We are a research group that studies water use in vineyards. We need a solar-assisted electric robot that drives itself along vine rows and measures the canopy, for our own experiments.

1. Three robots a year.
2. At most 1.6 m long, 1.25 m wide and 1.65 m high, everything included, and 100 kg, so that it goes into our van.
3. It surveys at 1.5 km/h on soil, climbs 20%, and stays put there with the power off.
4. On otherwise level ground, 75 mm stones must pass under the body. With one wheel on such a stone, the other three must stay on the ground.
5. Rows are 2.2 m apart. It must turn from one into the next without reversing.
6. 24 V, with six hours on a charge at a mean draw of 272 W, and at least 100 W of solar panel.
7. It carries our two crop sensors, 0.32 kg together, on hollow M10 x 1 studs. They look right from 0.9 to 1.1 m above the ground. A stereo camera and a lidar look ahead, a satellite antenna sees the whole sky, and the operator has a 12 inch touchscreen.
8. It takes our stock of small ATV wheels: 500 mm tyres, four M10 studs on a 110 mm circle.
9. Emergency stops within reach on both sides and at the screen. Touching anything ahead at 1.5 km/h must stop it before its body arrives. No single fault may defeat a stop, and it must not restart by itself.
10. Sun, dust and rain. One person changes the batteries in the field.
11. Aim for EUR 20,000 a robot in parts and bought work, without our sensors.
12. Our workshop has lathes, mills, welding and an electronics bench. Local suppliers cast, mould, print, machine, cut and bend metal and plastics, cut gears, wind springs, and coat.

---

**What the slope and the stones ask**

I add up the parts early and get just under 115 kg, not 100, so I size everything for 115 kg: 1,128 N, or 282 N a wheel. On a 20% slope with a rolling coefficient of 0.1, the robot needs 1,128 x (0.196 + 0.098) = 332 N. With 250 mm tyre radius that is 21 N m at each of four driven wheels. At 1.5 km/h they turn at 16 rpm. For bumps I take three times the standing load, about 850 N a wheel.

**Steering rather than skidding**

Skid steering would save the pivots. But on firm ground it drags each tyre sideways at 275 mm from the middle: 4 x 0.8 x 282 x 0.275 = 248 N m. Over a 0.7 m track that takes about 44 N m from each wheel, twice what the slope needs, and it tears the soil. So the front wheels steer.

Two driven wheels would each have to push 166 N, while loose soil gives about 0.5 x 282 = 141 N. All four are driven. One central motor would need shafts to sprung, steered wheels through the space where the batteries belong, so each wheel has its own.

**Worms that are also the brakes**

Each wheel has a bought 24 V, 150 W brushed motor on a 100:1 worm gearbox, rated at 23 N m and 27 rpm. The worm locks itself, which holds the robot on the slope without power. A planetary gearbox wastes less but needs a brake at every wheel, and the cost aim speaks against buying four. The price is an efficiency of about 0.44. On level soil 113 N x 0.417 m/s = 47 W at the ground becomes 47 / 0.44 / 0.75 = 142 W from the battery, and 130 W is left for the electronics.

The wheel's load stays off the gearbox. A C45 shaft runs in two 6205 bearings, 48 mm apart, in a turned housing. A cap joins shaft and hub. With two M6 screws out of it the hub turns on a plain bush, so a dead robot can be pushed, though then nothing brakes it. On a slope it must therefore hang by its keel rails on a line from a vehicle uphill before the screws come out, and a yellow plate on each cap, glued round the screws, says so.

**Legs that do not stick**

A 75 mm stone under one wheel warps the four contact points by 75 mm, or 19 mm at each leg. I give each leg 25 mm up and 25 mm down, which a rigid frame could not offer.

The rear wheel's middle is 122 mm outboard of its leg. Its 34 N m, over bush centres 65 mm apart, presses with 529 N at top and bottom. Plain bushes with a friction of 0.2 would hold back 212 N of the wheel's 282 N. So a milled carrier runs in ball bushes on two 16 mm hardened rods. Each bush carries 265 N standing. In a 3 g bump it sees about 794 N, just over its 774 N running rating. Rare peaks count against the static rating, about 1,180 N for this size, which the maker must confirm for shocks before release.

The spring has 4.5 mm wire, 35.5 mm mean diameter and 15 working coils, which makes 6.2 N/mm. Fitted 28 mm short it carries 174 N, against about 167 N of sprung weight on the average leg.

**Turning a wheel that cannot roll**

A locked worm means that a standing front wheel is dragged round its pivot at 108 mm: 0.8 x 282 x 0.108 = 24 N m. At full lock the two wheels' levers on the rack are 84 and 179 mm, so the rack needs 24 / 0.084 + 24 / 0.179 = about 420 N. A 10 N m gearmotor on an 18 mm pitch radius gives 556 N.

Full travel of 80 mm each way turns the inner wheel 37.5 degrees and the outer 28.4. True geometry wants 24.3 for the outer, so the tyres scrub a little at full lock. The inner wheel's angle gives a radius of 550 / tan 37.5 + 250 = 967 mm at the robot's middle.

Rack and pinion are cut in steel and nickel plated; the slide is 7075 in acetal guides. Each kingpin has two ball bearings and a thrust bearing behind a lip seal.

**A frame that hangs the legs between tubes**

Each leg bolts up into an 8 mm plate that lies across a pair of 30 x 30 x 1.5 tubes. Steel tube of this size weighs nearly three times as much, and mass is already short, so the frame is 6061-T6, TIG welded. Beside a seam only about 115 MPa is left. With both wheels of an axle at 850 N, a tube carries 88 N m, or 76 MPa at its bolt holes if the rest of the frame gives no help. With that help I estimate 64 MPa, and 88 MPa with the wheels stalled against a kerb; both are to be tested, and fatigue at the seams worked out. Bolts through tubes clamp on sleeves, so they cannot crush the walls.

**Sun on a curved shell**

Thirty-six 124 mm cells on a flat roof would fill the place of the sensor head. Instead, two flexible 64 W panels lie on the front and rear covers, which curve one way only and are ASA sheet, laser cut and bent hot.

The sides curve both ways. Injection tools make no sense for three robots, so the sides are vacuum formed in 3 mm ASA. Both flanks come off one mould, because the right one is the left one's form turned half round. The four corners need two moulds. Draft on every wall and 8 mm holes round M5 screws suit the process and the heat.

**Eyes at canopy height**

A welded pedestal on the crown carries a sensor box and a sloping console. Both are printed in PA12, which needs no mould, and painted. The crop sensors sit on a side wing at 965 and 1,062 mm. The stack light reaches 1,395 mm, so a folding mast lifts the antenna clear of it, to 1,485 mm.

**A bumper wider than a steered tyre**

At full lock a front tyre reaches 525 mm from the middle, so the bumper bar reaches 550. It stands on a post pinned under the skirt and gives about 100 mm. Two plunger switches open in the first 8 mm. I estimate 62 mm to stop at 1.5 km/h.

Each of two stop loops runs through all four emergency buttons and one bumper switch, and holds in one of two contactors in series. A restart needs a green button.

**Charge, boxes and leads**

Two 12.8 V, 65 Ah lithium iron phosphate batteries hold 1,664 Wh; 272 W for six hours takes 1,632 Wh. They lie low between the wheels in a folded tray. The electronics sit in a welded, gasketed sheet chamber with filtered fans. Its 25 outside leads plug in, with fourteen codings between them.

Each 8 mm motor lead arches off its motor on a 29 mm radius and hangs in a loop that takes up bounce and steering. At 3.6 diameters, the lead must be one rated to flex so tightly. Head leads drop through slit grommets in the crown. The antenna lead has a drip loop that pays out when the mast folds.

**Building it and getting back in**

The frame is welded and drilled first, then keel parts, complete corners, steering, the bench-wired chamber, batteries, wheels, shell, head, end covers and bumper. To change batteries, one person unplugs the rear panel, takes out 18 screws, opens the straps, undoes the leads and lifts each 7.6 kg battery over a 20 mm stop to the rear.

**The brief, need by need**

1. Volume: met; forming needs only three moulds for the side skins and a bending form for the end covers.
2. Size: met, at about 1,390 x 1,101 x 1,485 mm against 1,600 x 1,250 x 1,650, which leaves the new bumper face 210 mm of length. Mass: missed, at just under 115 kg. I see no cheap way to take out 15 kg, so I ask the group: can the van and its ramp carry 115 kg, plus what the new bumper face weighs?
3. Speed: met, 27 rpm against 16. Slope: to be tested with the new bumper face on, whose weight cuts into the 23 N m against 21 at a rolling coefficient of 0.1; much softer soil would use up that margin. Holding: met on paper by the worms, which are the only brakes, at 1,128 x 0.196 x 0.25 / 4 = 14 N m a wheel against 23; if knocks make them creep in a slope test, the motors need brakes.
4. Stones: met with the single bar while the body stays level. The bumper's foot clears 113 mm, or 88 with all four legs at full bump; the legs use 19 of 25 mm. If the front legs alone are at full bump, or the rear wheels climb a stone together, the nose drops 44 or 57 mm and can touch. That leaves 69 or 56 mm for a 75 mm stone, so the new bumper's foot and block must clear at least 75 + 57 = 132 mm. One rear wheel on a stone tips the opposite front corner down by 34 mm in pitch and 29 in roll, so the new face must clear about 140 mm at its ends. The front springs must be wound for its weight, or the legs run short of travel; the model still has front springs wound without it.
5. Turning: met, 1.93 m between row centres against 2.2.
6. Six hours: not shown. It is 6.1 h on paper, to be tested; without sun there is no reserve for ageing. If a discharge at 272 W falls short, the batteries must be larger. Panels: met, 128 W against 100.
7. Sensors, antenna and screen: met, with the crop sensors at 965 and 1,062 mm, inside 900 to 1,100, but what the camera and lidar see through the new bumper face is to be tested.
8. Wheels: met, four M10 studs on 110 mm and room for 500 mm tyres.
9. Stop buttons: met, one on each flank, 634 and 594 mm up, and two beside the screen. Touch: missed for things that pass under or over the bar, which spans only about 490 to 540 mm above the ground. The bumper needs a face as wide as the bar, from its foot to the top of the head, that gives more than 8 + 62 = 70 mm wherever it is touched. Above the bar it must be of thin, open bars, because the lidar's 88 degrees are 1.16 m wide at 0.6 m ahead and can't pass beside it. Stopping distance, single faults and the lock against restarting: to be tested, once each fault is worked through, down to the one post that both bumper switches share.
10. Weather: to be tested. Batteries: met, 7.6 kg at a time, though 18 screws are slow.
11. Cost: not costed; prices must be added up against the EUR 20,000 first. Brushed worm drives, stock tube and shared moulds serve it.
12. Shop: met, as no made part needs a trade beyond those listed.

The model that follows still has the single bar. Until it has the new bumper and that is proven, I don't release it for building; the mass waits for the group's answer.

design.py (build123d, millimetres) builds the pieces and their assembly, and ends with product, the parts list, where each made piece names the folder of its shop programs. Its other words: bodies: what moves as one, the first standing still; joins: how the copies of a body hold; joints: a tree, each at 0 in the pose drawn; stops: copies that meet at the end of a range; loops: pins that close a linkage; couples: gears, screws, belts and cables; followers: pushed along until they touch; rolls: how it runs on the floor; springs: their two ends; cables: drawn only; order: each copy with the way it comes from, and how far; show: about six seconds of the product at work; along: threaded on before the wire is fixed; yearly: how many are made in a year; spec: the ratings, loads, sizes and flows of such a product; drives: what moves each axis. Part 1 of 6:

FILE: design.py
"""VineScout vineyard robot: a four-wheel electric rover with two solar panels and a sensor head. It drives toward -y; +x is its left."""

from bisect import bisect
from functools import cache
from math import acos, asin, atan2, copysign, cos, degrees, hypot, pi, radians, sin, sqrt, tan

from build123d import *


# ---------------------------------------------------------------- Shapes that many pieces share
UP = (Align.CENTER, Align.CENTER, Align.MIN)
DOWN = (Align.CENTER, Align.CENTER, Align.MAX)
FLIP = Rot(180, 0, 0)
CLEAR = {3: 3.4, 4: 4.5, 5: 5.5, 6: 6.6, 8: 9, 10: 11}
PITCH = {3: 0.5, 4: 0.7, 5: 0.8, 6: 1, 8: 1.25, 10: 1.5, 12: 1.75}
LEAD_IN = 0.5
VENT_D = 4


def half_section(points):
    """The sketch of a round piece: its (radius, z) corners, to be revolved about z."""
    with BuildSketch(Plane.XZ) as section:
        Polygon(*points, align=None)
    return section.sketch


def ring(bore, outside, z0, z1):
    with BuildPart() as part:
        revolve(half_section([(bore / 2, z0), (outside / 2, z0), (outside / 2, z1), (bore / 2, z1)]), Axis.Z)
    return part.part


def bolt_circle(pcd, count=4, start=45):
    return [(pcd / 2 * cos(radians(start + 360 * k / count)), pcd / 2 * sin(radians(start + 360 * k / count))) for k in range(count)]


def corners(x, y):
    return [(x, y), (-x, y), (-x, -y), (x, -y)]


def strip(plane, points, thickness, radius):
    """The edge view of a bent sheet whose middle runs through points; radius is the inside of each bend."""
    points = [Vector(p) for p in points]
    ways = [(b - a).normalized() for a, b in zip(points, points[1:])]
    sides, bends = ([], []), []
    for k, point in enumerate(points):
        a, b = ways[max(k - 1, 0)], ways[min(k, len(ways) - 1)]
        across = Vector(-a.Y - b.Y, a.X + b.X) * (thickness / 2 / (1 + a.dot(b)))
        sides[0].append(point + across)
        sides[1].append(point - across)
        if 0 < k < len(ways):
            inward = across * copysign(1, a.cross(b).Z)
            bends += [(point + inward, radius), (point - inward, radius + thickness)]
    with BuildSketch(plane) as edge_view:
        Polygon(*sides[1], *reversed(sides[0]), align=None)
        for corner, r in bends:
            fillet(edge_view.vertices().sort_by_distance(corner)[0], r)
    return edge_view.sketch


def drilled(d, depth, point=118):
    """A blind hole that goes down from z = 0 and ends in the drill's point."""
    with BuildPart() as hole:
        revolve(half_section([(0, 0), (0, -depth - d / 2 / tan(radians(point / 2))), (d / 2, -depth), (d / 2, 0)]), Axis.Z)
    return hole.part


def tapped(d, depth):
    """A blind thread that goes down from z = 0, with its core hole three pitches deeper."""
    with BuildPart() as hole:
        Cylinder(d / 2, depth, align=DOWN)
        add(drilled(core(d), depth + 3 * PITCH[d]))
    return hole.part


def core(d):
    return round(d - PITCH[d] + 0.01, 1)


def thread(d, start, end, male=False, pitch=None):
    return {"male": male, "d": d, "pitch": pitch or PITCH[d], "from": list(start), "to": list(end)}


# ---------------------------------------------------------------- Standard parts
CAP_HEAD = {3: (5.5, 2.5), 4: (7, 3), 5: (8.5, 4), 6: (10, 5), 8: (13, 6), 10: (16, 8)}  # ISO 4762: head, key
BUTTON_HEAD = {3: (5.7, 1.65, 2), 4: (7.6, 2.2, 2.5), 5: (9.5, 2.75, 3), 6: (10.5, 3.3, 4)}  # ISO 7380: head, height, key
NUT_FLATS = {5: 8, 6: 10, 8: 13, 10: 16, 12: 18}
LOCK_NUT_H = {5: 6.2, 6: 7, 8: 9.2}
THIN_NUT_H = {10: 5, 12: 6}
SUNK_HEAD = 2.24  # ISO 10642: head over thread


@cache
def cap_screw(d, length):
    head, key = CAP_HEAD[d]
    with BuildPart() as screw:
        Cylinder(head / 2, d, align=UP)
        Cylinder(d / 2, length, align=DOWN)
        with BuildSketch(Plane.XY.offset(d)):
            RegularPolygon(key / 2, 6, major_radius=False)
        extrude(amount=-d / 2, mode=Mode.SUBTRACT)
    return screw.part


@cache
def button_screw(d, length):
    head, height, key = BUTTON_HEAD[d]
    with BuildPart() as screw:
        with BuildSketch(Plane.XZ):
            with BuildLine():
                Polyline((0.2 * head, height), (0, height), (0, -length), (d / 2, -length), (d / 2, 0), (head / 2, 0), (head / 2, 0.15 * height))
                RadiusArc((0.2 * head, height), (head / 2, 0.15 * height), 0.6 * head)
            make_face()
        revolve(axis=Axis.Z)
        with BuildSketch(Plane.XY.offset(height)):
            RegularPolygon(key / 2, 6, major_radius=False)
        extrude(amount=-0.55 * height, mode=Mode.SUBTRACT)
    return screw.part


FLANGE_HEAD = (11.8, 1)  # ISO 7380-2 M5: collar, its height


@cache
def flange_screw(length):
    with BuildPart() as screw:
        add(button_screw(5, length))
        Cylinder(FLANGE_HEAD[0] / 2, FLANGE_HEAD[1], align=UP)
    return screw.part


@cache
def sunk_screw(d, length):
    head = SUNK_HEAD * d
    with BuildPart() as screw:
        revolve(half_section([(0, 0), (0, -length), (d / 2, -length), (d / 2, (d - head) / 2), (head / 2, 0)]), Axis.Z)
        with BuildSketch():
            RegularPolygon(0.3 * d, 6, major_radius=False)
        extrude(amount=-0.4 * d, mode=Mode.SUBTRACT)
    return screw.part


@cache
def set_screw(d, length):
    with BuildPart() as screw:
        revolve(half_section([(0, 0), (0, -length), (0.3 * d, -length), (d / 2, 0.2 * d - length), (d / 2, 0)]), Axis.Z)
        with BuildSketch():
            RegularPolygon(d / 4, 6, major_radius=False)
        extrude(amount=-0.4 * d, mode=Mode.SUBTRACT)
    return screw.part


@cache
def hex_nut(d, flats, height):
    with BuildPart() as nut:
        with BuildSketch():
            RegularPolygon(flats / 2, 6, major_radius=False)
            Circle(d / 2, mode=Mode.SUBTRACT)
        extrude(amount=height)
    return nut.part


def thin_nut(d):
    return hex_nut(d, NUT_FLATS[d], THIN_NUT_H[d])


@cache
def lock_nut(d):
    with BuildPart() as nut:
        add(hex_nut(d, NUT_FLATS[d], 0.75 * LOCK_NUT_H[d]))
        add(ring(d, 0.93 * NUT_FLATS[d], 0, LOCK_NUT_H[d]))
    return nut.part


def make_wheel_nut():
    with BuildPart() as nut:
        add(hex_nut(10, 16, 8))
        with Locations((0, 0, 8)):
            Cylinder(7.6, 12, align=UP)
        fillet(nut.edges().sort_by(Axis.Z)[-1], 7)
        Cylinder(5, 13, align=UP, mode=Mode.SUBTRACT)
    return nut.part


def make_wing_screw():
    with BuildPart() as screw:
        Cylinder(3, 35, align=DOWN)
        Cone(6.5, 5, 8, align=UP)
        with BuildSketch(Plane.XZ):
            Polygon((-4, 1), (4, 1), (16, 9), (16, 16), (9, 16), (3, 7), (-3, 7), (-9, 16), (-16, 16), (-16, 9), align=None)
        extrude(amount=1.25, both=True)
    return screw.part


def make_thumb_screw():
    """DIN 464 M4 x 10. Its knurl is not drawn"""
    with BuildPart() as screw:
        revolve(half_section([(0, -10), (2, -10), (2, 0), (4, 0), (4, 6), (7.6, 6), (8, 6.4), (8, 9.1), (7.6, 9.5), (0, 9.5)]), Axis.Z)
    return screw.part


LOCK_WASHERS = {4: (4.4, 7.6, 1.8), 8: (8.7, 13.5, 2.5)}  # DIN 25201-4 wedge-locking pair, under screws with a short grip: bore, outside, height


def lock_washer(d):
    """The two halves come stuck together. Their cams and ribs are not drawn"""
    bore, outside, height = LOCK_WASHERS[d]
    return ring(bore, outside, 0, height)


LIMITERS, LIMITER_HEAD_T = {4: (4.8, 7, 10), 5: (5.8, 8, 12)}, 1  # bore (ISO 273 coarse), barrel, head


def limiter(d, wall):
    """A headed sleeve, as long as the plastic wall that it is pressed into, so that its screw clamps metal. Its knurl is not drawn"""
    bore, barrel, head = (size / 2 for size in LIMITERS[d])
    with BuildPart() as sleeve:
        revolve(half_section([(bore, -wall), (barrel - 0.3, -wall), (barrel, 0.3 - wall), (barrel, 0), (head, 0), (head, LIMITER_HEAD_T), (bore, LIMITER_HEAD_T)]), Axis.Z)
    return sleeve.part


def dowel(d, length):
    with BuildPart() as pin:
        Cylinder(d / 2, length, align=UP)
        chamfer(pin.edges().filter_by(GeomType.CIRCLE), d / 10)
    return pin.part


def bearing_rings(bore, outside, width):
    """Inner ring, and outer ring with balls and seals."""
    race = bore + 0.32 * (outside - bore)
    return ring(bore, race, 0, width), ring(race + 0.1, outside, 0, width)


CIRCLIPS = {18: (17, 2.4), 25: (23.9, 3)}  # DIN 471: groove, width of the ring
CIRCLIP_T, GROOVE_W = 1.2, 1.3


@cache
def circlip(d):
    groove, width = CIRCLIPS[d]
    with BuildPart() as clip:
        with BuildSketch():
            Circle(groove / 2 + width)
            with Locations((4, -groove / 2 - 2), (-4, -groove / 2 - 2)):
                Circle(2.2)
                Circle(1, mode=Mode.SUBTRACT)
            Circle(groove / 2, mode=Mode.SUBTRACT)
            with Locations((0, -groove / 2)):
                Rectangle(3.8, 12, mode=Mode.SUBTRACT)
        extrude(amount=CIRCLIP_T)
    return clip.part


KEYS = {4: (4, 2.5, 1.8), 6: (6, 3.5, 2.8)}  # DIN 6885 by width: height, depth in the shaft, depth in the hub


@cache
def key(width, length, height=None):
    with BuildPart() as part:
        with BuildSketch():
            SlotOverall(length, width)
        extrude(amount=height or KEYS[width][0])
    return part.part


def keyway(shaft_d, width, middle):
    """The floor of a keyway on the +x side of a shaft along z."""
    return Location((shaft_d / 2 - KEYS[width][1], 0, middle), (0, 90, 0))


RIVET_NUT_HOLE, RIVET_NUT_HEAD, RIVET_NUT_THREAD = 7, 1, (-6.5, -12)  # drawn as it is before its neck is folded


@cache
def make_rivet_nut():
    neck, end = RIVET_NUT_THREAD
    with BuildPart() as nut:
        revolve(half_section([(2.8, RIVET_NUT_HEAD), (2.8, neck), (2.5, neck), (2.5, end), (3.45, end), (3.45, 0), (6, 0), (6, RIVET_NUT_HEAD)]), Axis.Z)
    return nut.part


RIVET_HOLE, RIVET_GRIP = 3.3, 6.45


def make_rivet():
    with BuildPart() as rivet:
        revolve(half_section([(0, 0.4), (0, -RIVET_GRIP - 4.4), (1.5, -RIVET_GRIP - 4.4), (2.3, -RIVET_GRIP - 1.3), (1.6, -RIVET_GRIP), (1.6, 0), (3.35, 0), (3.35, 0.45), (2.1, 1.1), (1, 1.3), (1, 0.4)]), Axis.Z)
    return rivet.part


GROMMET_HOLE, GROMMET_BORE, GROMMET_WALL = 40, 32, 2
PORT_D, PORTS = 8.4, bolt_circle(20, 6, 0)  # each port is a skin that closes round its cable, and is slit so that a lead goes in and out with its plug on


def make_grommet():
    """The panel lies from z = 0 down; the lower lip is a cone, which is pushed through it."""
    bore, seat, lip = GROMMET_BORE / 2, GROMMET_HOLE / 2, GROMMET_HOLE / 2 + 3
    with BuildPart() as grommet:
        revolve(half_section([(bore, 3), (bore, -GROMMET_WALL - 3), (seat - 1, -GROMMET_WALL - 3), (seat + 1.5, -GROMMET_WALL), (seat, -GROMMET_WALL), (seat, 0), (lip, 0), (lip - 1, 3)]), Axis.Z)
        Cylinder(bore, GROMMET_WALL, align=DOWN)
        with Locations(*PORTS):
            Hole(PORT_D / 2)
    return grommet.part


SWITCH_SIZE, SWITCH_HOLES = (27.8, 15.9, 10.3), [(-11.1, 5.15), (11.1, -5.15)]  # V3 microswitch, sealed, with a potted lead
LEVER_PIN, LEVER_TILT = (-11.5, 8.2), 6.9


def make_switch_body():
    """The switch lies about z = 0, its lever toward +y."""
    with BuildPart() as body:
        Box(*SWITCH_SIZE)
        fillet(body.edges().filter_by(Axis.Z), 1)
        with Locations((*LEVER_PIN, 3.95), (*LEVER_PIN, -3.95)):
            Box(3, 2, 2.4)
        with Locations(LEVER_PIN):
            Cylinder(0.75, 8.3, mode=Mode.SUBTRACT)
        with Locations(*SWITCH_HOLES):
            Hole(1.55)
        with Locations((SWITCH_SIZE[0] / 2, 0.5)):
            Box(8, 6, 6)
    return body.part


def make_switch_lever():
    with BuildPart() as lever:
        with Locations(Location(LEVER_PIN, LEVER_TILT)):
            Cylinder(0.7, 8.1)
            with Locations((13, 0.65)):
                Box(26, 0.5, 4.4)
    return lever.part


CLINCH = {4: (5.4, 7.9), 5: (6.4, 8.7)}  # self-clinching nut: hole, body
INSERT_D, INSERT_L, STANDOFF_D, STANDOFF_L = 5, 8, 4.2, 8


@cache
def clinch_nut(d):
    hole, body = CLINCH[d]
    with BuildPart() as nut:
        revolve(half_section([(d / 2, -0.9), (hole / 2, -0.9), (hole / 2, 0), (body / 2, 0), (body / 2, 2), (d / 2, 2)]), Axis.Z)
    return nut.part


def panel_fitting(front, depth):
    """A part for a 22.3 mm panel hole: its (radius, z) corners before the panel, and how far it reaches behind."""
    with BuildPart() as fitting:
        revolve(half_section([(0, -depth), (9.5, -depth), (9.5, -13), (11, -13), (11, 0), *front]), Axis.Z)
    return fitting.part


def make_button_body():
    return panel_fitting([(14.75, 0), (14.75, 7.5), (13.5, 9), (9, 9), (9, 2), (0, 2)], 42)


def button_head(d, height, radius):
    with BuildPart() as head:
        revolve(half_section([(0, 7), (8.95, 7), (8.95, 13), (d / 2, 13), (d / 2, height), (0, height)]), Axis.Z)
        fillet(head.edges().sort_by(Axis.Z)[-1], radius)
    return head.part


def make_button_cap():
    return button_head(27, 24, 4)


def make_stop_head():
    return button_head(30, 30, 9)


def make_socket():
    """With its rectangular flange, and its rubber cap on."""
    with BuildPart() as socket:
        add(panel_fitting([(13, 0), (13, 13), (11, 15), (0, 15)], 26))
        with BuildSketch():
            RectangleRounded(30, 34, 3)
        extrude(amount=3)
        with Locations((11, 13, 3), (-11, -13, 3)):
            Cone(2.5, 1.5, 1.2, align=UP)
    return socket.part


LEGEND_T, LEGEND_SQUARE, LEGEND_D, DIAL_PLATE = 1, 48, 50, (32, 36)


def legend_plate(width, height, radius):
    """Clamped under a control in a 22.3 mm hole."""
    with BuildPart() as plate:
        with BuildSketch():
            RectangleRounded(width, height, radius)
            Circle(PANEL_HOLE / 2, mode=Mode.SUBTRACT)
        extrude(amount=LEGEND_T)
    return plate.part


ISOLATOR_D, ISOLATOR_DEEP, ISOLATOR_BARREL, ISOLATOR_STUDS = 40, 38, 10, [(0, 10), (0, -10)]


def make_main_switch():
    """It goes in from behind the panel, whose back lies on z = 0."""
    with BuildPart() as switch:
        Cylinder(ISOLATOR_D / 2, ISOLATOR_DEEP - 8, align=DOWN)
        with Locations(*ISOLATOR_STUDS):
            Cylinder(6, ISOLATOR_DEEP, align=DOWN)
        Cylinder(11, ISOLATOR_BARREL, align=UP)
        Cylinder(10.5, ISOLATOR_BARREL + 4, align=UP)
        with BuildSketch(Plane.XY.offset(ISOLATOR_BARREL + 4)):
            SlotOverall(20, 7, rotation=90)
        extrude(amount=14)
    return switch.part


def make_panel_nut():
    with BuildPart() as nut:
        add(ring(22, 29, 0, 6))
        with PolarLocations(14.5, 6):
            Cylinder(1.5, 12, mode=Mode.SUBTRACT)
    return nut.part


def make_toggle():
    """The panel's back lies on z = 0."""
    with BuildPart() as switch:
        Box(13, 8, 10, align=DOWN)
        Cylinder(3, 9, align=UP)
        with Locations((0, 0, -10)):
            Box(10, 0.8, 5, align=DOWN)
        with Locations(Location((0, 0, 8), (0, 6, 0))):
            Cone(1.3, 1.6, 11, align=UP)
    return switch.part


GLAND_HOLE, TWIN_LEAD_D, TWIN_LEADS = 20.2, 4, [(3, 0), (-3, 0)]


def make_gland():
    with BuildPart() as gland:
        revolve(half_section([(6.5, -9), (10, -9), (10, 0), (10.6, 0), (10.6, 9), (12.3, 9), (12.3, 21), (9, 27), (6.5, 27)]), Axis.Z)
        with Locations((0, 0, 0), (0, 0, 9)):
            add(hex_nut(16, 25, 6.5))
    return gland.part


def make_twin_gland():
    """Its seal has a hole for each of two leads."""
    with BuildPart() as gland:
        add(make_gland())
        with Locations((0, 0, 15)):
            Cylinder(7, 10, align=UP)
        with Locations(*TWIN_LEADS):
            Hole(TWIN_LEAD_D / 2 + 0.1)
    return gland.part


# Round connectors by their thread: pitch, flange, flats of the lock nut, and how far the plug stands out
CONNECTOR_SIZES = {12: (1, 18, 17, 42), 20: (1.5, 26, 25, 48), 25: (1.5, 32, 30, 50)}
CONNECTORS = {
    "Battery": (25, 90), "Isolator": (25, 210), "Motor": (20, 120), "USB": (20, 240),
    "Steering": (12, 45), "Charging": (12, 75), "Solar": (12, 105), "Supply": (12, 135), "Signal": (12, 165), "Ethernet": (12, 195),
    "Console": (12, 225), "Left stop": (12, 255), "Right stop": (12, 285), "Bumper": (12, 315),
}
SOCKET_BACK, SOCKET_FLANGE, SOCKET_NOSE, SOCKET_NUT_H = 9, 3, 13, 4
SOCKET_WALL, SOCKET_MOUTH, CODING_KEY, CODING_PLAY = 1.5, 7, 1.2, 0.1


def socket_mouth(kind, play=0):
    """The mouth of a socket, with its two keys; with play, the insert of the plug that fits it."""
    d, coding = CONNECTORS[kind]
    with BuildSketch() as mouth:
        Circle(d / 2 - SOCKET_WALL - play)
        for angle, width in ((0, 1.5 * CODING_KEY), (coding, CODING_KEY)):
            with PolarLocations(d / 2 - SOCKET_WALL, 1, angle):
                Rectangle(2 * (CODING_KEY + play), width + 2 * play, mode=Mode.SUBTRACT)
    return mouth.sketch


def panel_socket(kind):
    d = CONNECTORS[kind][0]
    with BuildPart() as socket:
        Cylinder(d / 2, SOCKET_BACK, align=DOWN)
        Cylinder(CONNECTOR_SIZES[d][1] / 2, SOCKET_FLANGE, align=UP)
        Cylinder(d / 2, SOCKET_NOSE, align=UP)
        extrude(Plane.XY.offset(SOCKET_NOSE) * socket_mouth(kind), amount=-SOCKET_MOUTH, mode=Mode.SUBTRACT)
    return socket.part


def socket_nut(d):
    return hex_nut(d, CONNECTOR_SIZES[d][2], SOCKET_NUT_H)


def plug_reach(kind):
    return CONNECTOR_SIZES[CONNECTORS[kind][0]][3]


def lead_plug(kind):
    """Screwed home on its socket by its ring."""
    r, mouth, reach = CONNECTORS[kind][0] / 2, SOCKET_FLANGE + 1, plug_reach(kind)
    with BuildPart() as plug:
        revolve(half_section([(0, SOCKET_NOSE), (r, SOCKET_NOSE), (r, mouth), (r + 2.5, mouth), (r + 2.5, 18), (r + 1, 19), (r + 1, reach - 8), (r - 1, reach), (0, reach)]), Axis.Z)
        extrude(Plane.XY.offset(SOCKET_NOSE) * socket_mouth(kind, CODING_PLAY), amount=1 - SOCKET_MOUTH)
    return plug.part


# ---------------------------------------------------------------- Shell
# The end covers' outer face, seen from the side: a flat crown, a shoulder and a long arc down to the skirt.
CROWN_Z, CROWN_FLAT = 768, 200
SHOULDER_R, SHOULDER_TURN = 333, 60
END_R = 1600
SKIRT_Z = 200
COVER_T, COVER_HALF = 2, 256
SHELL_T, SHELL_EDGE, SHELL_PLAY = 3, 226, 0.05
FLANGE_DRAFT = 1.2
FLANGE_FALL = 19 * tan(radians(FLANGE_DRAFT))
# How far the side skin falls from that profile, toward FALL_TO: a row for each distance along the profile, a column for each x.
FALL_TO = (0, 0, -200)
FALL_X = (SHELL_EDGE, COVER_HALF, 275, 300, 330, 360, 385, 405, 418, 428)
FALLS = {
    0: (0, 0, 5, 23, 51, 88, 127, 164, 194, 228),
    150: (0, 0, 5, 25, 55, 94, 133, 170, 201, 238),
    300: (0, 0, 6, 28, 60, 98, 135, 171, 205, 250),
    400: (0, 0, 6, 24, 50, 82, 115, 149, 187, 240),
    500: (0, 0, 5, 19, 37, 58, 81, 109, 150, 210),
    600: (0, 0, 5, 17, 33, 50, 66, 86, 116, 170),
    700: (0, 0, 5, 16, 30, 45, 60, 78, 100, 140),
    800: (0, 0, 5, 16, 30, 45, 61, 79, 99, 130),
    925: (0, 0, 5, 18, 34, 53, 73, 96, 119, 148),
    1050: (0, 0, 5, 20, 40, 63, 88, 116, 141, 170),
}
SEAM_AT, SEAM_GAP, LAP, LAP_PLAY, JOGGLE = 430, 0.4, 24, 0.3, 18
LAP_FROM, LAP_TO, TRIM_R = 25, 128, 9
ARCH_Y, ARCH_Z, ARCH_R = 272, 250, 304
RECESS_TIP = 392
LIP_X, LIP_LEAN = 401, 50
RECESS_X, RECESS_APEX, RECESS_SLOPE, RECESS_DRAFT = 352, 672, 42, 35


def smooth(places, values, at):
    """The value at a place, on a curve through the given ones that never overshoots them."""
    rates = [(b - a) / (v - u) for a, b, u, v in zip(values, values[1:], places, places[1:])]
    slopes = [rates[0], *(2 * p * q / (p + q) if p * q > 0 else 0 for p, q in zip(rates, rates[1:])), rates[-1]]
    k = min(max(bisect(places, at) - 1, 0), len(rates) - 1)
    h = places[k + 1] - places[k]
    t = (at - places[k]) / h
    return (1 + 2 * t) * (1 - t) ** 2 * values[k] + t * (1 - t) ** 2 * h * slopes[k] + t * t * (3 - 2 * t) * values[k + 1] + t * t * (t - 1) * h * slopes[k + 1]


SHOULDER_END = CROWN_FLAT + SHOULDER_R * radians(SHOULDER_TURN)


def lean(s):
    """How far the profile has turned down, in degrees, s behind the middle of the crown."""
    s = abs(s)
    return degrees((min(max(s, CROWN_FLAT), SHOULDER_END) - CROWN_FLAT) / SHOULDER_R + max(s - SHOULDER_END, 0) / END_R)


def profile(s, depth=0, x=0):
    """The point s along the profile (negative: toward the front) and depth under it."""
    a, b = radians(min(lean(s), SHOULDER_TURN)), radians(lean(s))
    y = min(abs(s), CROWN_FLAT) + SHOULDER_R * sin(a) + END_R * (sin(b) - sin(a)) - depth * sin(b)
    z = CROWN_Z - SHOULDER_R * (1 - cos(a)) - END_R * (cos(a) - cos(b)) - depth * cos(b)
    return Vector(x, copysign(y, s), z)


def along_profile(z, depth=0):
    """Where the long arc passes the height z."""
    a = radians(SHOULDER_TURN)
    centre = CROWN_Z - SHOULDER_R * (1 - cos(a)) - END_R * cos(a)
    return SHOULDER_END + END_R * (acos((z - centre) / (END_R - depth)) - a)


def on_profile(s, depth=0, x=0):
    """A place on the profile, with z pointing out of the shell."""
    return Location(profile(s, depth, x), (-copysign(lean(s), s), 0, 0))


def skin(x, s):
    """A point of the left side's outer skin, which starts under the end cover."""
    rows = [smooth(FALL_X, row, x) for row in FALLS.values()]
    places = list(FALLS)
    fall = smooth([-places[1], *places], [rows[1], *rows], abs(s))
    start = profile(s, COVER_T + SHELL_PLAY + (x - SHELL_EDGE) * tan(radians(FLANGE_DRAFT)))
    return start + (Vector(FALL_TO) - start).normalized() * fall + Vector(x, 0, 0)


def skin_normal(x, s):
    return (skin(x + 4, s) - skin(x - 4, s)).cross(skin(x, s + 4) - skin(x, s - 4)).normalized()


def under_skin(x, s, depth):
    """The point of the section at x that lies depth under the skin."""
    outer = x
    for _ in range(4):
        outer = x + depth * skin_normal(outer, s).X
    point = skin(outer, s) - skin_normal(outer, s) * depth
    return Vector(x, point.Y, point.Z)


SECTIONS_X = (218, 222, 228, 236, 244, 252, 260, 268, 277, 288, 300, 315, 332, 350, 368, 384, 397, 408, 417, 424)


def side_body(stations, depth):
    """The left side as a solid between the first and last station; depth(x, s) is how far its face lies under the skin."""
    sections = []
    for x in SECTIONS_X:
        points = [under_skin(x, s, depth(x, s)) for s in stations]
        heel = Vector(FALL_TO) + Vector(x, 0, 0)
        ends = [heel + (p - heel).normalized() * 400 for p in (points[-1], points[0])]
        back = Wire.make_polygon([points[-1], *ends, points[0]], close=False)
        sections.append(Wire([Edge.make_spline(points, parameters=[float(s) for s in stations]), *back.edges()]))
    return Solid.make_loft(sections)


def arch_funnel(y, depth, foot=8):
    """What a wheel arch and its turned-in lip take out of a body that lies depth under the skin."""
    spread = tan(radians(LIP_LEAN))
    radius = ARCH_R + depth / cos(radians(LIP_LEAN))
    return Solid.make_cone(radius - foot * spread, radius + 40 * spread, foot + 40, Plane((LIP_X - foot, y, ARCH_Z), z_dir=(1, 0, 0)))


def recess(depth=0):
    """The pointed recess between the arches, for a body that lies depth under the skin."""
    draft, slope = radians(RECESS_DRAFT), radians(RECESS_SLOPE)
    sections = []
    for rise in (-depth, 90):
        apex = RECESS_APEX + (rise * tan(draft) + depth / cos(draft)) / cos(slope)
        foot = (apex - ARCH_Z) / tan(slope)
        sections.append(Wire.make_polygon([(RECESS_X + rise, 0, apex), (RECESS_X + rise, foot, ARCH_Z), (RECESS_X + rise, -foot, ARCH_Z)]))
    return Solid.make_loft(sections, ruled=True)


def ray(s, fall):
    """The point, seen from the side, that lies fall from the station s toward FALL_TO."""
    start = profile(s, COVER_T)
    point = start + (Vector(FALL_TO) - start).normalized() * fall
    return point.Y, point.Z


RIDGE_R, FLANK_RIDGES, CORNER_RIDGES = 7, [(410, 290, 565), (390, 95, 620), (405, 195, 550)], [(410, 410, 530)]
FLANK_STATIONS = range(-480, 481, 30)
CORNER_STATIONS = (345, 370, 390, 405, 416, 424, 430, 435, 440, 445, 450, 456, 464, 475, 490, 510, 530, 550, 575, 600, 640, 680, 720, 760, 800, 850, 900, 950, 1000, 1050)


def blended(body, depth, ridges):
    """The body with round ridges where its skin turns in to a lip or the recess; ridges are points near them."""
    edges = [min(body.edges(), key=lambda edge: (edge @ 0.5 - near).length) for near in map(Vector, ridges)]
    return body.solid().fillet(RIDGE_R - depth, edges)


@cache
def flank_body(depth):
    body = side_body(FLANK_STATIONS, lambda x, s: depth).cut(recess(depth), arch_funnel(ARCH_Y, depth), arch_funnel(-ARCH_Y, depth))
    return blended(body, depth, [(x, side * y, z) for side in (1, -1) for x, y, z in FLANK_RIDGES])


def joggle(x, s):
    """How far a corner cover is set down, to pass under the flank."""
    return (SHELL_T + LAP_PLAY) * smooth((0, SEAM_AT + 2, SEAM_AT + 2 + JOGGLE, 2000), (1, 1, 0, 0), s) * smooth((0, COVER_HALF, 288, 500), (0, 0, 1, 1), x)


@cache
def corner_body(depth):
    return blended(side_body(CORNER_STATIONS, lambda x, s: depth + joggle(x, s)).cut(arch_funnel(ARCH_Y, depth, 20)), depth, CORNER_RIDGES)


def flank_outline():
    with BuildSketch() as outline:
        Polygon(FALL_TO[1:], ray(SEAM_AT, -120), ray(-SEAM_AT, -120), align=None)
        with Locations((ARCH_Y, ARCH_Z), (-ARCH_Y, ARCH_Z)):
            Circle(ARCH_R, mode=Mode.SUBTRACT)
        Rectangle(4 * ARCH_Y, 2 * RECESS_TIP, mode=Mode.SUBTRACT)
    return outline.sketch


def corner_outline():
    seam, lap = SEAM_AT + SEAM_GAP, SEAM_AT - LAP
    tongue = [ray(seam, LAP_FROM), ray(lap, LAP_FROM), ray(lap, LAP_TO + 8), ray(seam, LAP_TO)]
    with BuildSketch() as outline:
        Polygon(ray(seam, -120), *tongue, ray(seam, 300), (ARCH_Y, SKIRT_Z), (900, SKIRT_Z), align=None)
        for corner in tongue:
            fillet(outline.vertices().sort_by_distance(corner)[0], TRIM_R)
        with Locations((ARCH_Y, ARCH_Z)):
            Circle(ARCH_R, mode=Mode.SUBTRACT)
    return outline.sketch


@cache
def trimmed(body, outline):
    with BuildPart() as shell:
        add(body(0))
        add(body(SHELL_T), mode=Mode.SUBTRACT)
        extrude(Plane.YZ.offset(SHELL_EDGE) * outline(), amount=220, dir=(1, 0, 0), mode=Mode.INTERSECT)
    return shell.part


# The end covers, the crown cover and the solar panels lie over the side skins' inner edge, and one row of screws holds them all.
SCREW_X, MID_SCREW_X = 239, 63
CROWN_HALF, COVER_GAP = 110, 1
SKIRT_AT = along_profile(SKIRT_Z)
CROWN_SCREW_AT, HEM_SCREW_AT, SKIRT_SCREW_AT = 60, 938, 968
PANEL_SCREWS_AT = (155, 310, 465, 615, 765, 905, HEM_SCREW_AT)
HOOP_SCREWS_AT = [side * s for side in (-1, 1) for s in (CROWN_SCREW_AT, *PANEL_SCREWS_AT, SKIRT_SCREW_AT)]
COVER_HOLES = [(s, x) for s in (*PANEL_SCREWS_AT, SKIRT_SCREW_AT) for x in (SCREW_X, -SCREW_X)] + [(s, x) for s in (HEM_SCREW_AT, SKIRT_SCREW_AT) for x in (MID_SCREW_X, -MID_SCREW_X)]
SHELL_HOLE = 8  # 1.5 of play each way under a flanged head, for the welded frame and for heat
HEM_HOLE, HEM_WASHER = 6, (5.3, 15, 0, 1.2)  # the two screws in the middle of the hem hold the panel to the cover alone
RIVETS_X = (304, 320, 335, 349, 362, 374, 385)
RIVETS_AT = SEAM_AT - LAP / 2
# The controls in the recesses, as (y, z)
PANEL_HOLE, TOGGLE_HOLE = 22.3, 6.2
LEFT_STOP, START_BUTTON, MAIN_SWITCH = (0, 634), (-30, 592), (30, 592)
SOCKETS = [(y, z) for z in (546, 498) for y in (-30, 30)]
RIGHT_STOP, TOGGLES = (0, 594), [(-55, 590), (42, 590), (60, 590)]
MONITOR_AT, MONITOR_SCREWS, MONITOR_LEAD = (0, 524), [(-32, 524), (32, 524)], 8


def in_recess(y, z):
    """A place on the floor of the left recess, with z pointing out and y up."""
    return Location(Plane((RECESS_X, y, z), x_dir=(0, 1, 0), z_dir=(1, 0, 0)))


def on_skin(x, s, depth=0):
    normal = skin_normal(x, s)
    return Location(Plane(skin(x, s) - normal * depth, z_dir=normal))


def shell_holes(first, last):
    """(place, diameter) of the screw holes between two stations."""
    return [(on_profile(s, COVER_T, SCREW_X), SHELL_HOLE) for s in HOOP_SCREWS_AT if first < s < last]


def rivet_holes(*sides):
    return [(on_skin(x, side * RIVETS_AT), RIVET_HOLE) for side in sides for x in RIVETS_X]


FLANK_HOLES = shell_holes(-SEAM_AT, SEAM_AT) + rivet_holes(-1, 1)
LEFT_FLANK_HOLES = FLANK_HOLES + [(in_recess(*at), PANEL_HOLE) for at in (LEFT_STOP, START_BUTTON, MAIN_SWITCH, *SOCKETS)]
RIGHT_FLANK_HOLES = FLANK_HOLES + [(in_recess(*at), d) for d, places in ((PANEL_HOLE, [RIGHT_STOP]), (TOGGLE_HOLE, TOGGLES), (CLEAR[4], MONITOR_SCREWS), (MONITOR_LEAD, [MONITOR_AT])) for at in places]
CORNER_HOLES = shell_holes(SEAM_AT, SKIRT_AT) + rivet_holes(1)


def pierced(shell, holes):
    with BuildPart() as part:
        add(shell)
        add([place * Solid.make_cylinder(d / 2, 12, Plane((0, 0, -9), x_dir=(3, 4, 0))) for place, d in holes], mode=Mode.SUBTRACT)
    return part.part


def make_left_flank():
    return pierced(trimmed(flank_body, flank_outline), LEFT_FLANK_HOLES)


def make_right_flank():
    """Drawn on the left, and turned half round to its place."""
    return pierced(trimmed(flank_body, flank_outline), RIGHT_FLANK_HOLES)


@cache
def make_corner_cover():
    """Rear left and front right."""
    return pierced(trimmed(corner_body, corner_outline), CORNER_HOLES)


def make_opposite_corner_cover():
    """Front left and rear right."""
    with BuildPart() as cover:
        add(make_corner_cover())
        mirror(about=Plane.XZ, mode=Mode.REPLACE)
    return cover.part


def band(first, last, outer, inner):
    """The side view of what follows the profile between two stations and two depths."""
    stations = [first, *(s for s in (-SHOULDER_END, -CROWN_FLAT, CROWN_FLAT, SHOULDER_END) if first < s < last), last]
    flat = lambda s, depth: tuple(profile(s, depth))[1:]
    with BuildSketch(Plane.YZ) as view:
        with BuildLine():
            for depth in (outer, inner):
                for a, b in zip(stations, stations[1:]):
                    if lean(a) == lean(b):
                        Line(flat(a, depth), flat(b, depth))
                    else:
                        ThreePointArc(flat(a, depth), flat((a + b) / 2, depth), flat(b, depth))
            for s in (first, last):
                Line(flat(s, outer), flat(s, inner))
        make_face()
    return view.sketch


def cover_hole(s, x):
    return HEM_HOLE if (s, abs(x)) == (HEM_SCREW_AT, MID_SCREW_X) else SHELL_HOLE


def make_end_cover():
    with BuildPart() as cover:
        extrude(band(CROWN_HALF + COVER_GAP, SKIRT_AT, 0, COVER_T), amount=COVER_HALF, both=True)
        for s, x in COVER_HOLES:
            with Locations(on_profile(s, 0, x)):
                Cylinder(cover_hole(s, x) / 2, 10, mode=Mode.SUBTRACT)
    return cover.part


HEAD_BOLTS = corners(60, 62)
CROWN_GROMMETS = [(110, 0), (-110, 0)]


def make_crown_cover():
    with BuildPart() as cover:
        with BuildSketch():
            RectangleRounded(2 * COVER_HALF, 2 * CROWN_HALF, 2)
            for places, d in ((corners(SCREW_X, CROWN_SCREW_AT), SHELL_HOLE), (HEAD_BOLTS, CLEAR[6]), (CROWN_GROMMETS, GROMMET_HOLE), (COLUMN_DRAIN, COLUMN_DRAIN_D + 2)):
                with Locations(*places):
                    Circle(d / 2, mode=Mode.SUBTRACT)
        extrude(amount=COVER_T)
    return cover.part


PANEL_T, PANEL_FROM, PANEL_TO = 2, 114, 950
CELL, CELL_PITCH, CELL_CORNER, CELL_CUT, CELL_T = 124, 127, 9, 3, 0.3
CELL_ROWS, CELLS_TO = 6, 922
JUNCTION_AT, JUNCTION_X, JUNCTION_SIZE = 135, -150, (70, 30, 22)
JUNCTION_SOCKET = Location((0, -JUNCTION_SIZE[1] / 2, 10), (90, 0, 0))  # the lead is unplugged here from outside, and the cover comes off free of it


def make_panel_sheet():
    with BuildPart() as panel:
        extrude(band(PANEL_FROM, PANEL_TO, -PANEL_T, 0), amount=COVER_HALF, both=True)
        for s, x in COVER_HOLES:
            with Locations(on_profile(s, 0, x)):
                Cylinder(cover_hole(s, x) / 2, 10, mode=Mode.SUBTRACT)
    return panel.part


def make_panel_cells():
    """Eighteen cells, each cut in two, strung by their ribbons."""
    with BuildSketch() as row:
        with GridLocations(CELL_PITCH, 0, 3, 1):
            Rectangle(CELL, CELL)
        chamfer(row.vertices(), CELL_CORNER)
        with GridLocations(CELL_PITCH, 0, 3, 1):
            Rectangle(CELL_CUT, CELL, mode=Mode.SUBTRACT)
        Rectangle(3 * CELL, 2)
        with Locations((CELL / 4, CELL / 2)):
            Rectangle(2, 12)
    with BuildPart() as cells:
        for k in range(CELL_ROWS):
            extrude(on_profile(CELLS_TO - (k + 0.5) * CELL_PITCH) * row.sketch, amount=10, both=True)
        extrude(band(PANEL_FROM, CELLS_TO, -PANEL_T - CELL_T, -PANEL_T), amount=COVER_HALF, both=True, mode=Mode.INTERSECT)
    return cells.part


def make_junction_box():
    with BuildPart() as box:
        Box(*JUNCTION_SIZE, align=UP)
        chamfer(box.edges().group_by(Axis.Z)[-1], 2)
        with Locations(JUNCTION_SOCKET):
            add(panel_socket("Solar"))
    return box.part


# ---------------------------------------------------------------- Frame: welded aluminium tube
TUBE, TUBE_WALL, PLATE_T = 30, 1.5, 8
SLEEVE_D, SLEEVE_HOLE, SLEEVE_L = 10, 10.2, TUBE - TUBE_WALL
WHEELBASE, TYRE_R = 550, 250
FRONT_LEG_X, REAR_LEG_X = 250, 225  # the steered legs stand close to their tyres, which pass the rear ones by 20 in a turn
HOOP_DEPTH = COVER_T + SHELL_PLAY + FLANGE_FALL + SHELL_T + SHELL_PLAY + RIVET_NUT_HEAD
HOOP_END = SKIRT_AT - 2
CROSS_LENGTH = 2 * SCREW_X - TUBE
DECK_Z, RAIL_X = 580, 150
KEEL_Z, KEEL_X = 228, 60
AXLE_SPREAD, AXLE_TUBE_LENGTH, MID_TUBE_LENGTH = 66, 580, 360
AXLE_TUBES_Y = [end * WHEELBASE / 2 + side * AXLE_SPREAD for end in (-1, 1) for side in (-1, 1)]
DECK_BOLT_X = 95
RAIL_Z, KEEL_MID_Z = DECK_Z - 1.5 * TUBE, KEEL_Z - TUBE / 2
SKIRT_TUBE_DEPTH = COVER_T + RIVET_NUT_HEAD
END_TUBE_AT = along_profile(RAIL_Z, HOOP_DEPTH + TUBE)
SKIRT_TUBE_AT = along_profile(KEEL_MID_Z, SKIRT_TUBE_DEPTH + TUBE)
RAIL_LENGTH = 2 * profile(END_TUBE_AT, HOOP_DEPTH + TUBE).Y
KEEL_LENGTH = 2 * profile(SKIRT_TUBE_AT, SKIRT_TUBE_DEPTH + TUBE).Y
RAIL_MITRE, KEEL_MITRE = 90 - lean(END_TUBE_AT), 90 - lean(SKIRT_TUBE_AT)
HANGER_LENGTH = DECK_Z - TUBE - KEEL_Z
KEEL_BOLTS_Y = (-76, 450, -470)


def sleeved(places):
    """Where a bolt passes through a tube, a sleeve drops in at the top and stands on the lower wall."""
    return [hole for along in places for hole in ((along, 0, CLEAR[6], True), (along, 0, SLEEVE_HOLE, False))]


# Each straight tube: length, mitre of both ends, and holes from its top as (along, across, diameter, through both walls)
TUBES = {
    "axle tube": (AXLE_TUBE_LENGTH, 0, sleeved((-DECK_BOLT_X, DECK_BOLT_X))),
    "middle tube": (MID_TUBE_LENGTH, 0, sleeved((-DECK_BOLT_X, DECK_BOLT_X))),
    "deck rail": (RAIL_LENGTH, RAIL_MITRE, [(-100, 0, VENT_D, False)]),
    "keel rail": (KEEL_LENGTH, KEEL_MITRE, sleeved(KEEL_BOLTS_Y)),
    "hanger": (HANGER_LENGTH, 0, [(0, 0, VENT_D, False)]),
    "end tube": (CROSS_LENGTH, 0, [(0, 0, VENT_D, False)]),
    "skirt tube": (CROSS_LENGTH, 0, [(side * MID_SCREW_X, SKIRT_SCREW_AT - SKIRT_TUBE_AT, RIVET_NUT_HOLE, False) for side in (-1, 1)]),
    "crown tube": (CROSS_LENGTH, 0, sleeved(x for x, y in HEAD_BOLTS[:2])),
}


def square_tube(length, mitre, holes):
    """A tube along x, shorter at its top if it is mitred."""
    run = TUBE / 2 * tan(radians(mitre))
    with BuildPart() as tube:
        with BuildSketch(Plane.XZ):
            Polygon((-length / 2 - run, -TUBE / 2), (length / 2 + run, -TUBE / 2), (length / 2 - run, TUBE / 2), (run - length / 2, TUBE / 2), align=None)
        extrude(amount=TUBE / 2, both=True)
        Box(2 * length, TUBE - 2 * TUBE_WALL, TUBE - 2 * TUBE_WALL, mode=Mode.SUBTRACT)
        for along, across, d, through in holes:
            with Locations((along, across, TUBE / 2)):
                Cylinder(d / 2, TUBE if through else TUBE / 2, align=DOWN, mode=Mode.SUBTRACT)
    return tube.part


def make_axle_tube():
    return square_tube(*TUBES["axle tube"])


def make_middle_tube():
    return square_tube(*TUBES["middle tube"])


def make_deck_rail():
    return square_tube(*TUBES["deck rail"])


def make_keel_rail():
    return square_tube(*TUBES["keel rail"])


def make_hanger():
    return square_tube(*TUBES["hanger"])


def make_end_tube():
    return square_tube(*TUBES["end tube"])


def make_skirt_tube():
    return square_tube(*TUBES["skirt tube"])


def make_crown_tube():
    return square_tube(*TUBES["crown tube"])


def make_crush_sleeve():
    return ring(CLEAR[6], SLEEVE_D, 0, SLEEVE_L)


def make_hoop():
    with BuildPart() as hoop:
        extrude(band(-HOOP_END, HOOP_END, HOOP_DEPTH, HOOP_DEPTH + TUBE), amount=TUBE / 2, both=True)
        extrude(band(-HOOP_END - 1, HOOP_END + 1, HOOP_DEPTH + TUBE_WALL, HOOP_DEPTH + TUBE - TUBE_WALL), amount=TUBE / 2 - TUBE_WALL, both=True, mode=Mode.SUBTRACT)
        with Locations(*[on_profile(s, HOOP_DEPTH) for s in HOOP_SCREWS_AT]):
            Cylinder(RIVET_NUT_HOLE / 2, 10, mode=Mode.SUBTRACT)
    return hoop.part


LEG_PLATE_SIZE, LEG_PILOT, LEG_PCD = (74, 136), 58, 74


def make_leg_plate():
    with BuildPart() as plate:
        with BuildSketch():
            RectangleRounded(*LEG_PLATE_SIZE, 6)
            Circle(LEG_PILOT / 2 + 0.15, mode=Mode.SUBTRACT)
            with Locations(*bolt_circle(LEG_PCD)):
                Circle(CLEAR[6] / 2, mode=Mode.SUBTRACT)
        extrude(amount=PLATE_T)
    return plate.part


# ---------------------------------------------------------------- Wheel drive
# A corner's own frame stands where the leg's axis meets the axle, with x outward. Pieces on the axle are drawn along z, at their distance from the leg.
CORNERS = [Location((side * x, end * WHEELBASE / 2, TYRE_R), (0, 0, 90 - 90 * side)) for end, x in ((-1, FRONT_LEG_X), (1, REAR_LEG_X)) for side in (1, -1)]
FRONT, REAR = CORNERS[:2], CORNERS[2:]
AXLE = Rot(0, 90, 0)
AXLES = [corner * AXLE for corner in CORNERS]
CARRIER_T, CARRIER_L, CARRIER_H = 40, 136, 110
GEARBOX_FACE, GEARBOX_PILOT, GEARBOX_PCD, GEARBOX_BORE, WORM_OFFSET = 36.5, 60, 75, 18, 40  # size 40 worm gearbox
GEARBOX_AT = -CARRIER_T / 2 - GEARBOX_FACE
MOTOR_D, MOTOR_FROM, MOTOR_TO, WORM_WHEEL = 63, 70, 205, (60, 18)
WORM_FLIPS = [Pos(), FLIP, FLIP, Pos()]  # each worm lies toward the middle of the robot
HUB_BEARING = (25, 52, 15)  # 6205
SEAL_BORE, SEAL_W = 35, 7
INNER_BEARING_AT, OUTER_BEARING_AT, SEAL_AT = 18, 66, 85
HOUSING_FROM, HOUSING_FLANGE_TO, HOUSING_TO = 17, 30, 92
HOUSING_D, FLANGE_D, HOUSING_WAIST = 60, 88, 46
HUB_FROM, HUB_FACE, HUB_TO, HUB_FLOAT = 95, 110, 122, 0.2
HUB_D, HUB_FLANGE_T, HUB_BOSS, HUB_PILOT, STUD_PCD = 132, 10, 48, 60, 110
HUB_SCALLOP_D, HUB_SCALLOPS = 72, bolt_circle(148, start=0)  # between the studs
SHAFT_FROM, SHAFT_STEP, SHAFT_COLLAR = -77, 0, 31
DRIVE_KEY = (6, 32, GEARBOX_AT)  # width, length, middle
# A tongue on the shaft turns the cap, and two screws in the cap turn the hub. With these two out the hub runs on its bush, and the robot can be pushed
HUB_BUSH, DRIVE_SCREWS, DRIVE_THREAD = (25, 28, 25), [(0, 20.5), (0, -20.5)], 14
DOG_W, DOG_H, DOG_PLAY, DOG_SLOT, DOG_SLOT_DEEP = 16, 5.5, 0.1, 20, 6
SHAFT_TO = HUB_TO + DOG_H
CAP_D, CAP_T, CAP_EDGE, CAP_THREAD = 59, 13, 1.5, 20
HUB_PLATE_D, HUB_PLATE_T = 55, 0.5
RIM_DISC_T = 4


def make_gearbox():
    with BuildPart() as case:
        with BuildSketch(Plane.XY.offset(-33)):
            with Locations((0, 10.5)):
                RectangleRounded(100, 121, 10)
        extrude(amount=66)
        with GridLocations(16, 0, 5, 1):
            with Locations((0, -50), (0, 71)):
                Box(9, 8, 48, mode=Mode.SUBTRACT)  # cooling ribs
        Cylinder(43.5, 2 * GEARBOX_FACE)
        Cylinder(GEARBOX_PILOT / 2 - 0.02, 2 * GEARBOX_FACE + 5)
        with Locations(Location((-MOTOR_FROM, WORM_OFFSET, 0), (0, 90, 0))):
            Cylinder(24, 22, align=UP)
            Cylinder(36, 8, align=UP)
        Hole(15.05)
        Cylinder(WORM_WHEEL[0] / 2 + 0.5, WORM_WHEEL[1] + 0.1, mode=Mode.SUBTRACT)
        with Locations(*[(x, y, z) for x, y in bolt_circle(GEARBOX_PCD) for z in (GEARBOX_FACE, -GEARBOX_FACE)]):
            Cylinder(3, 28, mode=Mode.SUBTRACT)
    return case.part


def make_wheel_motor():
    with BuildPart() as motor:
        with Locations(Location((-MOTOR_FROM, WORM_OFFSET, 0), (0, -90, 0))):
            Cylinder(MOTOR_D / 2, MOTOR_TO - MOTOR_FROM, align=UP)
        fillet(motor.edges().sort_by(Axis.X)[0], 5)
        with Locations(Location((-MOTOR_TO, WORM_OFFSET, 0), (0, -90, 0))):
            Cylinder(7, 6, align=UP)  # the lead's gland
    return motor.part


def hub_keyway(bore, width):
    """The bore of a hub with its keyway toward +x."""
    with BuildSketch() as hole:
        Circle(bore / 2)
        Rectangle(bore / 2 + KEYS[width][2], width, align=(Align.MIN, Align.CENTER))
    return hole.sketch


def make_gearbox_output():
    with BuildPart() as sleeve:
        Cylinder(15, 2 * GEARBOX_FACE + 5)
        Cylinder(WORM_WHEEL[0] / 2, WORM_WHEEL[1])
        extrude(hub_keyway(GEARBOX_BORE, DRIVE_KEY[0]), amount=50, both=True, mode=Mode.SUBTRACT)
    return sleeve.part


def led_in(radius, z, way, inside=False):
    """The two corners of a lead-in chamfer at the end z of a round face; way is 1 at the upper end, -1 at the lower."""
    corner = [(radius, z - way * LEAD_IN), (radius + (LEAD_IN if inside else -LEAD_IN), z)]
    return corner[::way]


PILOT_PLAY, SEAT_FIT, SHAFT_FIT = 0.03, 0.01, 0.005  # a side: spigots slide in; bearing seats are N7 and k5
HUB_SEAT, SHAFT_SEAT = HUB_BEARING[1] / 2 - SEAT_FIT, HUB_BEARING[0] / 2 + SHAFT_FIT
HOUSING_OUTSIDE = [
    *led_in(GEARBOX_PILOT / 2 - PILOT_PLAY, HOUSING_FROM, -1), (GEARBOX_PILOT / 2 - PILOT_PLAY, CARRIER_T / 2), (FLANGE_D / 2, CARRIER_T / 2),
    (FLANGE_D / 2, HOUSING_FLANGE_TO), (HOUSING_D / 2, HOUSING_FLANGE_TO), *led_in(HOUSING_D / 2, HOUSING_TO, 1),
]

HOUSING_INSIDE = [
    *led_in(HUB_SEAT, HOUSING_FROM, -1, True), (HUB_SEAT, INNER_BEARING_AT + HUB_BEARING[2]), (HOUSING_WAIST / 2, INNER_BEARING_AT + HUB_BEARING[2]),
    (HOUSING_WAIST / 2, OUTER_BEARING_AT), (HUB_SEAT, OUTER_BEARING_AT), *led_in(HUB_SEAT, HOUSING_TO, 1, True),
]


def make_hub_housing():
    with BuildPart() as housing:
        revolve(half_section(HOUSING_OUTSIDE + HOUSING_INSIDE[::-1]), Axis.Z)
        with Locations(*bolt_circle(GEARBOX_PCD)):
            Hole(CLEAR[6] / 2)
    return housing.part


SHAFT_SHOULDER = OUTER_BEARING_AT + HUB_BEARING[2]
SHAFT_OUTSIDE = [
    *led_in(GEARBOX_BORE / 2 - 0.01, SHAFT_FROM, -1), (GEARBOX_BORE / 2 - 0.01, SHAFT_STEP), *led_in(SHAFT_SEAT, SHAFT_STEP, -1),
    (SHAFT_SEAT, SHAFT_SHOULDER), (SHAFT_COLLAR / 2, SHAFT_SHOULDER), (SHAFT_COLLAR / 2, SHAFT_SHOULDER + 2), (SEAL_BORE / 2, SHAFT_SHOULDER + 2),
    (SEAL_BORE / 2, HUB_FROM - 2), (SEAL_BORE / 2 - 1, HUB_FROM), (HUB_BEARING[0] / 2 - 0.01, HUB_FROM), *led_in(HUB_BEARING[0] / 2 - 0.01, SHAFT_TO, 1),
]


def shaft_tongue():
    with BuildSketch() as tongue:
        RectangleRounded(HUB_BEARING[0] + 5, DOG_W - DOG_PLAY, 1)
    return tongue.sketch


def make_hub_shaft():
    with BuildPart() as shaft:
        revolve(half_section([(0, SHAFT_FROM), *SHAFT_OUTSIDE, (0, SHAFT_TO)]), Axis.Z)
        add(ring(CIRCLIPS[25][0], 30, INNER_BEARING_AT - GROOVE_W, INNER_BEARING_AT), mode=Mode.SUBTRACT)
        with Locations(keyway(GEARBOX_BORE, DRIVE_KEY[0], DRIVE_KEY[2])):
            add(key(*DRIVE_KEY[:2]), mode=Mode.SUBTRACT)
        with BuildSketch(Plane.XY.offset(HUB_TO)):
            Circle(SEAL_BORE / 2)
            add(shaft_tongue(), mode=Mode.SUBTRACT)
        extrude(amount=DOG_H, mode=Mode.SUBTRACT)
        with Locations((0, 0, SHAFT_TO)):
            add(tapped(10, CAP_THREAD), mode=Mode.SUBTRACT)
    return shaft.part


HUB_OUTSIDE = [
    *led_in(HUB_BOSS / 2, HUB_FROM + HUB_FLOAT, -1), (HUB_BOSS / 2, HUB_FACE - HUB_FLANGE_T), *led_in(HUB_D / 2, HUB_FACE - HUB_FLANGE_T, -1),
    *led_in(HUB_D / 2, HUB_FACE, 1), (HUB_PILOT / 2 - 0.1, HUB_FACE), *led_in(HUB_PILOT / 2 - 0.1, HUB_TO, 1),
]
HUB_INSIDE = [*led_in(HUB_BUSH[1] / 2 - SEAT_FIT, HUB_FROM + HUB_FLOAT, -1, True), *led_in(HUB_BUSH[1] / 2 - SEAT_FIT, HUB_TO, 1, True)]


def make_hub():
    """Takes ATV rims: four M10 studs on a 110 circle."""
    with BuildPart() as hub:
        revolve(half_section(HUB_OUTSIDE + HUB_INSIDE[::-1]), Axis.Z)
        with Locations(*[(x, y, HUB_TO) for x, y in DRIVE_SCREWS]):
            add(tapped(6, DRIVE_THREAD), mode=Mode.SUBTRACT)
        with Locations(*bolt_circle(STUD_PCD)):
            Hole(5)
        with Locations(*HUB_SCALLOPS):
            Hole(HUB_SCALLOP_D / 2)
    return hub.part


CAP_OUTSIDE = [(CAP_D / 2, 0), (CAP_D / 2, CAP_T - CAP_EDGE), (CAP_D / 2 - CAP_EDGE, CAP_T)]
CAP_INSIDE = [(CLEAR[10] / 2, 0), (CLEAR[10] / 2, CAP_T - (10 * SUNK_HEAD - CLEAR[10]) / 2), (5 * SUNK_HEAD, CAP_T)]


def make_hub_cap():
    with BuildPart() as cap:
        revolve(half_section(CAP_OUTSIDE + CAP_INSIDE[::-1]), Axis.Z)
        with BuildSketch():
            SlotCenterToCenter(DOG_SLOT, DOG_W)
        extrude(amount=DOG_SLOT_DEEP, mode=Mode.SUBTRACT)
        with Locations(*[(x, y, CAP_T) for x, y in DRIVE_SCREWS]):
            CounterSinkHole(CLEAR[6] / 2, 3 * SUNK_HEAD, counter_sink_angle=90)
    return cap.part


def make_hub_plate():
    """Glued on the cap, clear of its screws. It warns what must be done before the two outer ones come out; its letters are not drawn"""
    with BuildPart() as plate:
        with BuildSketch():
            Circle(HUB_PLATE_D / 2)
            Circle(5 * SUNK_HEAD + 0.3, mode=Mode.SUBTRACT)
            with Locations(*[(x, 1.5 * y) for x, y in DRIVE_SCREWS]):
                SlotCenterToCenter(DRIVE_SCREWS[0][1], 6 * SUNK_HEAD + 0.6, rotation=90, mode=Mode.SUBTRACT)
        extrude(amount=HUB_PLATE_T)
    return plate.part


def make_hub_bush():
    return ring(HUB_BUSH[0] + 0.02, HUB_BUSH[1], 0, HUB_BUSH[2])


def lip_seal(shaft, housing):
    """Its dust lip is at the top."""
    bore, outside = shaft / 2, housing / 2
    with BuildPart() as seal:
        revolve(half_section([(outside, 0), (outside, SEAL_W), (bore, SEAL_W), (bore + 1, SEAL_W - 2), (bore, 2), (bore + 2, 1), (bore + 2.5, SEAL_W - 2), (outside - 1.5, SEAL_W - 2), (outside - 1.5, 0)]), Axis.Z)
    return seal.part


# ---------------------------------------------------------------- Wheels
REAR_MIDDLE, REAR_BEAD, REAR_RIM_W, REAR_FLANGE = 122, 127, 66, 141  # 10 inch rim
